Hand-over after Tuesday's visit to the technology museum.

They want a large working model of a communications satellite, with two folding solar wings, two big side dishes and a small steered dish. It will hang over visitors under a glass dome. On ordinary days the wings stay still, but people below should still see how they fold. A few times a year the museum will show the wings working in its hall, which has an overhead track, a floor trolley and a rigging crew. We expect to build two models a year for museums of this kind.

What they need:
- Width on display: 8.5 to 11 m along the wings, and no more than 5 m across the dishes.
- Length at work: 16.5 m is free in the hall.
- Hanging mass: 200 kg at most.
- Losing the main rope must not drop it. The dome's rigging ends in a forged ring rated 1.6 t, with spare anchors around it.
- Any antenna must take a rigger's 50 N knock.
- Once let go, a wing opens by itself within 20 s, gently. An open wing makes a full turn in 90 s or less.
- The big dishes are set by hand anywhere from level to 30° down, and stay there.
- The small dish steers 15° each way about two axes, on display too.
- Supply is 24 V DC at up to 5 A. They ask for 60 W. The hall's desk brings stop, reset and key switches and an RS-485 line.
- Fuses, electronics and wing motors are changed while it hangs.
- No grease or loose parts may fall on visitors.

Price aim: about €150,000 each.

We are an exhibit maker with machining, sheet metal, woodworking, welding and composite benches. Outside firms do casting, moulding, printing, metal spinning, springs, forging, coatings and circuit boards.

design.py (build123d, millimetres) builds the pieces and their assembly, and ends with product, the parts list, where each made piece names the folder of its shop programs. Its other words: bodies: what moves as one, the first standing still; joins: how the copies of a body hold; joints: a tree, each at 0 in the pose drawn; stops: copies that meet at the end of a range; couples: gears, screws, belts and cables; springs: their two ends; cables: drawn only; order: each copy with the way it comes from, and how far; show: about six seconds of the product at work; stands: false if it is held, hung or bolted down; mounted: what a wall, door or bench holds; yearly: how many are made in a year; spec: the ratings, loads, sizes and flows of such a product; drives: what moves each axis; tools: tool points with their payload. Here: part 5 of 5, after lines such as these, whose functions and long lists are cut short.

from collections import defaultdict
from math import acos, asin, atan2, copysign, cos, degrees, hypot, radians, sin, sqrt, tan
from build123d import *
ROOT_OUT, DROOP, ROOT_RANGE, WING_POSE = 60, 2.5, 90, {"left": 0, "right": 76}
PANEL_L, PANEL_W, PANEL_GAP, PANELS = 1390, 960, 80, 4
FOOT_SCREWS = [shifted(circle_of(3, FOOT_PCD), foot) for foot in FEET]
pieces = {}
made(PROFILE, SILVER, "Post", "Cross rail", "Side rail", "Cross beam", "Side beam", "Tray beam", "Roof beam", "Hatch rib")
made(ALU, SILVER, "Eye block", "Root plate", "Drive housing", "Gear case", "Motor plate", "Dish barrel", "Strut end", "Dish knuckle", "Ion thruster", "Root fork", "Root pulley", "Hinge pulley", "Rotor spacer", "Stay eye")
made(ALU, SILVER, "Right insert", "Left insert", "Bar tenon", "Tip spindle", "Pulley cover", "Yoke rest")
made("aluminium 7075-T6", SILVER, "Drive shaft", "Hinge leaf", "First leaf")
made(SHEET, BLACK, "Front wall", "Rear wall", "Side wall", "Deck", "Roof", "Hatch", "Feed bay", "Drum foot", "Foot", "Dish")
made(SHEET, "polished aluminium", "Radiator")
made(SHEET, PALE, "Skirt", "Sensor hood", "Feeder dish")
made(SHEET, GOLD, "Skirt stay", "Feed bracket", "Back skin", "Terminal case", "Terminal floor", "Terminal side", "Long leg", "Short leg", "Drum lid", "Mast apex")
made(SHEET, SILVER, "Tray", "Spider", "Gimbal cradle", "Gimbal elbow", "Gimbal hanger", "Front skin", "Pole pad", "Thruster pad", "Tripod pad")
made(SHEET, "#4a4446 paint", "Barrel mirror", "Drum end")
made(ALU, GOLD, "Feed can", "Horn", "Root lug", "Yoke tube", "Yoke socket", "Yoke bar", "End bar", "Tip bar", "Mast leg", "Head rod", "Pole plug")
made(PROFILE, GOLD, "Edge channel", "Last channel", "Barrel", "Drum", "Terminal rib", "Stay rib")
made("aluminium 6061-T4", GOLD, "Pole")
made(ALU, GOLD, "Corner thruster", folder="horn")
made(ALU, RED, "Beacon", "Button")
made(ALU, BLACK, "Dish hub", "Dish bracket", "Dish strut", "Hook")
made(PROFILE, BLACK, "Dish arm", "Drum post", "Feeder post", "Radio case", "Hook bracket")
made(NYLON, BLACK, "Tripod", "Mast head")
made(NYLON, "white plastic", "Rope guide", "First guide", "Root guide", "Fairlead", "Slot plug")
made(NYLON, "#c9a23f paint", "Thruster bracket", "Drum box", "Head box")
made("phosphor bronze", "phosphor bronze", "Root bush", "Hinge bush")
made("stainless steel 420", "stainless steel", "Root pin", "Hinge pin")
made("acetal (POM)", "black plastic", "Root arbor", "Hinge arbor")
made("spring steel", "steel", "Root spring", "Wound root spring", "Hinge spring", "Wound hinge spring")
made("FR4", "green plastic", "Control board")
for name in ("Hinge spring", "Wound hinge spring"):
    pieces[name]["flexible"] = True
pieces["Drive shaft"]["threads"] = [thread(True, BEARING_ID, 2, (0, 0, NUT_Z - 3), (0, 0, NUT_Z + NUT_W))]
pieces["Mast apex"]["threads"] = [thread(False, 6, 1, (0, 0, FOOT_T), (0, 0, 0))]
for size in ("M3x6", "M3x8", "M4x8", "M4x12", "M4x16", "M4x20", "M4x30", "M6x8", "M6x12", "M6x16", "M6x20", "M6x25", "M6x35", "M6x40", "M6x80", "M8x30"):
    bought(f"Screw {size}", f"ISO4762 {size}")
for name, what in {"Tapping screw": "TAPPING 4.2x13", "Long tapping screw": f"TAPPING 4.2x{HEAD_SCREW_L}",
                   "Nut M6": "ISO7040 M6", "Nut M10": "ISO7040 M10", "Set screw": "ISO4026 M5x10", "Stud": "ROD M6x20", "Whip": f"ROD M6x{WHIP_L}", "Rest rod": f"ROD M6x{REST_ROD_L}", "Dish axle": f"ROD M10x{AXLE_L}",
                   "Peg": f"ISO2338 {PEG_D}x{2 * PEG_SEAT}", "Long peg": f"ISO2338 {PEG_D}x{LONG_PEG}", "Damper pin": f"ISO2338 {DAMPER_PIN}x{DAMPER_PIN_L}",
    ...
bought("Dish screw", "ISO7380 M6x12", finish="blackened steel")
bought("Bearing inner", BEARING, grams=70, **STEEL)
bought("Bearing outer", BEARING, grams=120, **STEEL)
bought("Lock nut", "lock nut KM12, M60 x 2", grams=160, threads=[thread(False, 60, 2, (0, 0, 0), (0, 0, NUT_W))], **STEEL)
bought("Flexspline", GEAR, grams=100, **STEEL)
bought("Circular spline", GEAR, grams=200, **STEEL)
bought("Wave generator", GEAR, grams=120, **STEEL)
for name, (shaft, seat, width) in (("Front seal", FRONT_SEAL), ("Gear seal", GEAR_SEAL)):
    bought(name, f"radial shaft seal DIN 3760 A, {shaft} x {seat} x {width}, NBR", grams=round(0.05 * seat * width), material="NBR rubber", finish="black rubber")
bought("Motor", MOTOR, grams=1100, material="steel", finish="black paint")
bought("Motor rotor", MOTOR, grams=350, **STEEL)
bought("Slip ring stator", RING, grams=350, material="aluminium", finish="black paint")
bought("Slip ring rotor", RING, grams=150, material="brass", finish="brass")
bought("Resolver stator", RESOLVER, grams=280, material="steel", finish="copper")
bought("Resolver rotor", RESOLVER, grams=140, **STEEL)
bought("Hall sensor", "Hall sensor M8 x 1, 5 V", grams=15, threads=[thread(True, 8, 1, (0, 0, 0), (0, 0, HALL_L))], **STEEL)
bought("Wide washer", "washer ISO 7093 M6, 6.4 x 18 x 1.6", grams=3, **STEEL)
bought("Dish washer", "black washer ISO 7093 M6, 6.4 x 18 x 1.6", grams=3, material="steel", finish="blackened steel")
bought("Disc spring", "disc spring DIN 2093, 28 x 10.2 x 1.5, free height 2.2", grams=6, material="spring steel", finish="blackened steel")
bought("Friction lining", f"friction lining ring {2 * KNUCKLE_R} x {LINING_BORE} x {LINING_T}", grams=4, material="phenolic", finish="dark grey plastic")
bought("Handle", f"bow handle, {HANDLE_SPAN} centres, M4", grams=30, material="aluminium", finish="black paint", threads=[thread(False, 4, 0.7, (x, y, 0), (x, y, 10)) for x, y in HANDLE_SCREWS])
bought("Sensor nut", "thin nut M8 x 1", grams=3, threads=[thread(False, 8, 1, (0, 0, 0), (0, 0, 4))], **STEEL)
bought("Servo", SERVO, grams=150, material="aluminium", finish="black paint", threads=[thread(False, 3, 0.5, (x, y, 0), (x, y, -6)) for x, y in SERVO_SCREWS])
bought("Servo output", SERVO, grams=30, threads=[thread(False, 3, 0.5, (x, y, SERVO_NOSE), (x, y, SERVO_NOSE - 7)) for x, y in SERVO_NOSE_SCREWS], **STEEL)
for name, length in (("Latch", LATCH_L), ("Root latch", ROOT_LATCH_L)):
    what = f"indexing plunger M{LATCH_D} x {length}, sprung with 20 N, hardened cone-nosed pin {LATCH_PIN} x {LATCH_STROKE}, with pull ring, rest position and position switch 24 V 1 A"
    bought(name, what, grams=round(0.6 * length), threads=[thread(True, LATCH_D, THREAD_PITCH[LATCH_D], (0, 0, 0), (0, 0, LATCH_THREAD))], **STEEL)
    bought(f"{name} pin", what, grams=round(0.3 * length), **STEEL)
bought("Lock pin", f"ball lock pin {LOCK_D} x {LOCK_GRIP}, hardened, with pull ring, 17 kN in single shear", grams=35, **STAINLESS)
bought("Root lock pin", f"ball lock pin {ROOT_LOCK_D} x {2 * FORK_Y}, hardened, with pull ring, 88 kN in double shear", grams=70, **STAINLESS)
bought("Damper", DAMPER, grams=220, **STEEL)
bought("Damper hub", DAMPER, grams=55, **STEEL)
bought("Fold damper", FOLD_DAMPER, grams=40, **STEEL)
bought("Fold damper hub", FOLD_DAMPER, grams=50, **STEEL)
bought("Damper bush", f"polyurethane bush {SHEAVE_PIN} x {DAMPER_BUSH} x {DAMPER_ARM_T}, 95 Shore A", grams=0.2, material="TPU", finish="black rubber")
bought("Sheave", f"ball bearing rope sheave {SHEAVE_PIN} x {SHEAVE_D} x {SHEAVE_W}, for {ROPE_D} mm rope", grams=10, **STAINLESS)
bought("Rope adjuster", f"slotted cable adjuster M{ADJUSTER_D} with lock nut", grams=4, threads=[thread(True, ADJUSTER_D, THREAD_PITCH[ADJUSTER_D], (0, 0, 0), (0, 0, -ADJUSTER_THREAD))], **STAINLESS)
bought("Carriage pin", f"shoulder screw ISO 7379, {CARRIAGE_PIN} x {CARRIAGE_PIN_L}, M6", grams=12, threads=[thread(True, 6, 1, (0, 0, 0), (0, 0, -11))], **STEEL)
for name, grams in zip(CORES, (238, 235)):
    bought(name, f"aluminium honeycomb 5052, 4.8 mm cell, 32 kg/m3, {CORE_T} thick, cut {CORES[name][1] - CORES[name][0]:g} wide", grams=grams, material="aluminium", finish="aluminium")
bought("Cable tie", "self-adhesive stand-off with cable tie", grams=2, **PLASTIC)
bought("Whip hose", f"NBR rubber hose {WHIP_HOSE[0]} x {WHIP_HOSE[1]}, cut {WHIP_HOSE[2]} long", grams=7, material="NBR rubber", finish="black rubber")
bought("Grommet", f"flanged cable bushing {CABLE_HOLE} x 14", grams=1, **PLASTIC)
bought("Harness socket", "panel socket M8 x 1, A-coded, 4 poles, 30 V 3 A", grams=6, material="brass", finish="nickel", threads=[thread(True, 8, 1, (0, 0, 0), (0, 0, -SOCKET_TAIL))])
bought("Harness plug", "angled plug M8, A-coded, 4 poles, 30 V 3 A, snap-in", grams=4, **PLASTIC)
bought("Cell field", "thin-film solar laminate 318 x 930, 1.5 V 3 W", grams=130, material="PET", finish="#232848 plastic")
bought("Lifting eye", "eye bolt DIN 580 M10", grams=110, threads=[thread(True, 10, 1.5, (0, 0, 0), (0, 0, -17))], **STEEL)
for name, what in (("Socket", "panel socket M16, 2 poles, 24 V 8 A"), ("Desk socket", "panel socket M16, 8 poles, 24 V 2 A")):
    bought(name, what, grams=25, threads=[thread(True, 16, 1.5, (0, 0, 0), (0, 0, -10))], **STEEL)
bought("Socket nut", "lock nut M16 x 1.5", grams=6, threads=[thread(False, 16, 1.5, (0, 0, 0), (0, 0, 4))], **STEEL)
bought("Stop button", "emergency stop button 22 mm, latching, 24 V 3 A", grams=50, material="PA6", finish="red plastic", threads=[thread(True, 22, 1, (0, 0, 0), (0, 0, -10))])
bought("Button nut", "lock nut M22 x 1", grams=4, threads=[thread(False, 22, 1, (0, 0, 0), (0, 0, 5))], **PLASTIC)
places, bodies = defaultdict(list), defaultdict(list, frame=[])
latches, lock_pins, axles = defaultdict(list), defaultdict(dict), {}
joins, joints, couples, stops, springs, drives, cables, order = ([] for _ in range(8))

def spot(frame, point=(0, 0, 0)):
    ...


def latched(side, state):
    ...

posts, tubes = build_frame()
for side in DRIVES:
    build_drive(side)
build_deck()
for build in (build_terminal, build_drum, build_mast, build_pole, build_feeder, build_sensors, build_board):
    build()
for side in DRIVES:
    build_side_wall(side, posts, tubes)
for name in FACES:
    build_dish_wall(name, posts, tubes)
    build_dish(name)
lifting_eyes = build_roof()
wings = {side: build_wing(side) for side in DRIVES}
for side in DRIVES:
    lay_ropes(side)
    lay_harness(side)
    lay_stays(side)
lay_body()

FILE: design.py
product = {
    "name": "Communications satellite, working museum model",
    "yearly": 2,
    "pieces": pieces,
    "bodies": dict(bodies),
    "joins": joins,
    "joints": joints,
    "couples": couples,
    "stops": stops,
    "springs": springs,
    "drives": drives,
    "tools": [{"on": f"Tip bar-{k}", "at": spot(links[-1][1], (PANEL_L / 2, 0, 0)), "payload_kg": 0} for k, (*_, links) in enumerate(wings.values(), 1)],

    # 24 V 5 A comes from the gallery by the socket, J1 and fuse F1 (3.5 A); the model draws 2.5 A. Behind F2 (0.25 A), U1 makes 5 V 0.5 A for controller A1 and the sensors.
    # Relays K1 and K2, in series, pass the 24 V to the four drivers and both brakes. Their coils run by F3 (0.25 A) and J2 through the stop button, and by J11 through the desk's.
    # They hold themselves, so that after a stop only the desk's reset button starts them again; the controller reads both contacts.
    # The desk, on the gallery's floor, is the hall's: its cable ends at the desk socket, and brings the stop, the reset, the wings' key and an RS-485 line to J11.
    # Wing motors, 1.1 A: F5 and F6 (1.6 A), drivers A2 and A3, J3 and J4; Q1 and Q2 switch their brakes, 0.2 A. Feeder actuators, 0.4 A, and their encoders: F7 and F8 (0.63 A), A4 and A5, J5 and J6.
    # A wing's driver wakes, and its brake lifts, only on 24 V that has passed F4 (0.63 A), the key and the switches of all nine of its latches. The key hangs with the stays until they are off.
    # Resolvers and two Hall sensors each: J7 and J8. The wings' cells, 24 V, and the latch switches, through the slip rings: J9 and J10. No two plugs are alike. There are no fans.
    "cables": cables,
    "order": order,
    "show": [
        {"move": lock_pins["right"], "seconds": 0.3},
        {"move": {"right root": -WING_POSE["right"], "feeder tilt": 15}, "seconds": 2.2},
        {"move": latched("right", True), "seconds": 0.2},
        {"move": {"left turn": 60, "right turn": -60, "feeder lean": 15}, "seconds": 1.2},
        {"move": {"left turn": -60, "right turn": 60, "feeder tilt": -15}, "seconds": 1.8},
        {"move": {"left turn": 0, "right turn": 0, "feeder lean": -15}, "seconds": 1},
    ],
    "stands": False,
    "mounted": lifting_eyes,  # it hangs by these, and the wings also by their stay eyes
    "spec": {
        "grams": 150000,
        "volts": 24,
        "watts": 60,
        "loads": [
            *({"joint": f"right {joint}", "newton_metres": 150} for joint in ("root", "fold 1", "fold 2", "fold 3")),  # the zigzag wing on its lock pins, with its stays badly trimmed
            *({"joint": f"left fold {n}", "newton_metres": 270} for n in (2, 3)),  # the open wing on its latches, hung by its tip
            *({"on": copy, "newtons": 50, "way": [1, 0, 0]} for copy in ("Mast apex-1", "Pole plug-1", "Drum end-1", "Barrel-1")),  # a rigger's knock
        ],
    },
}
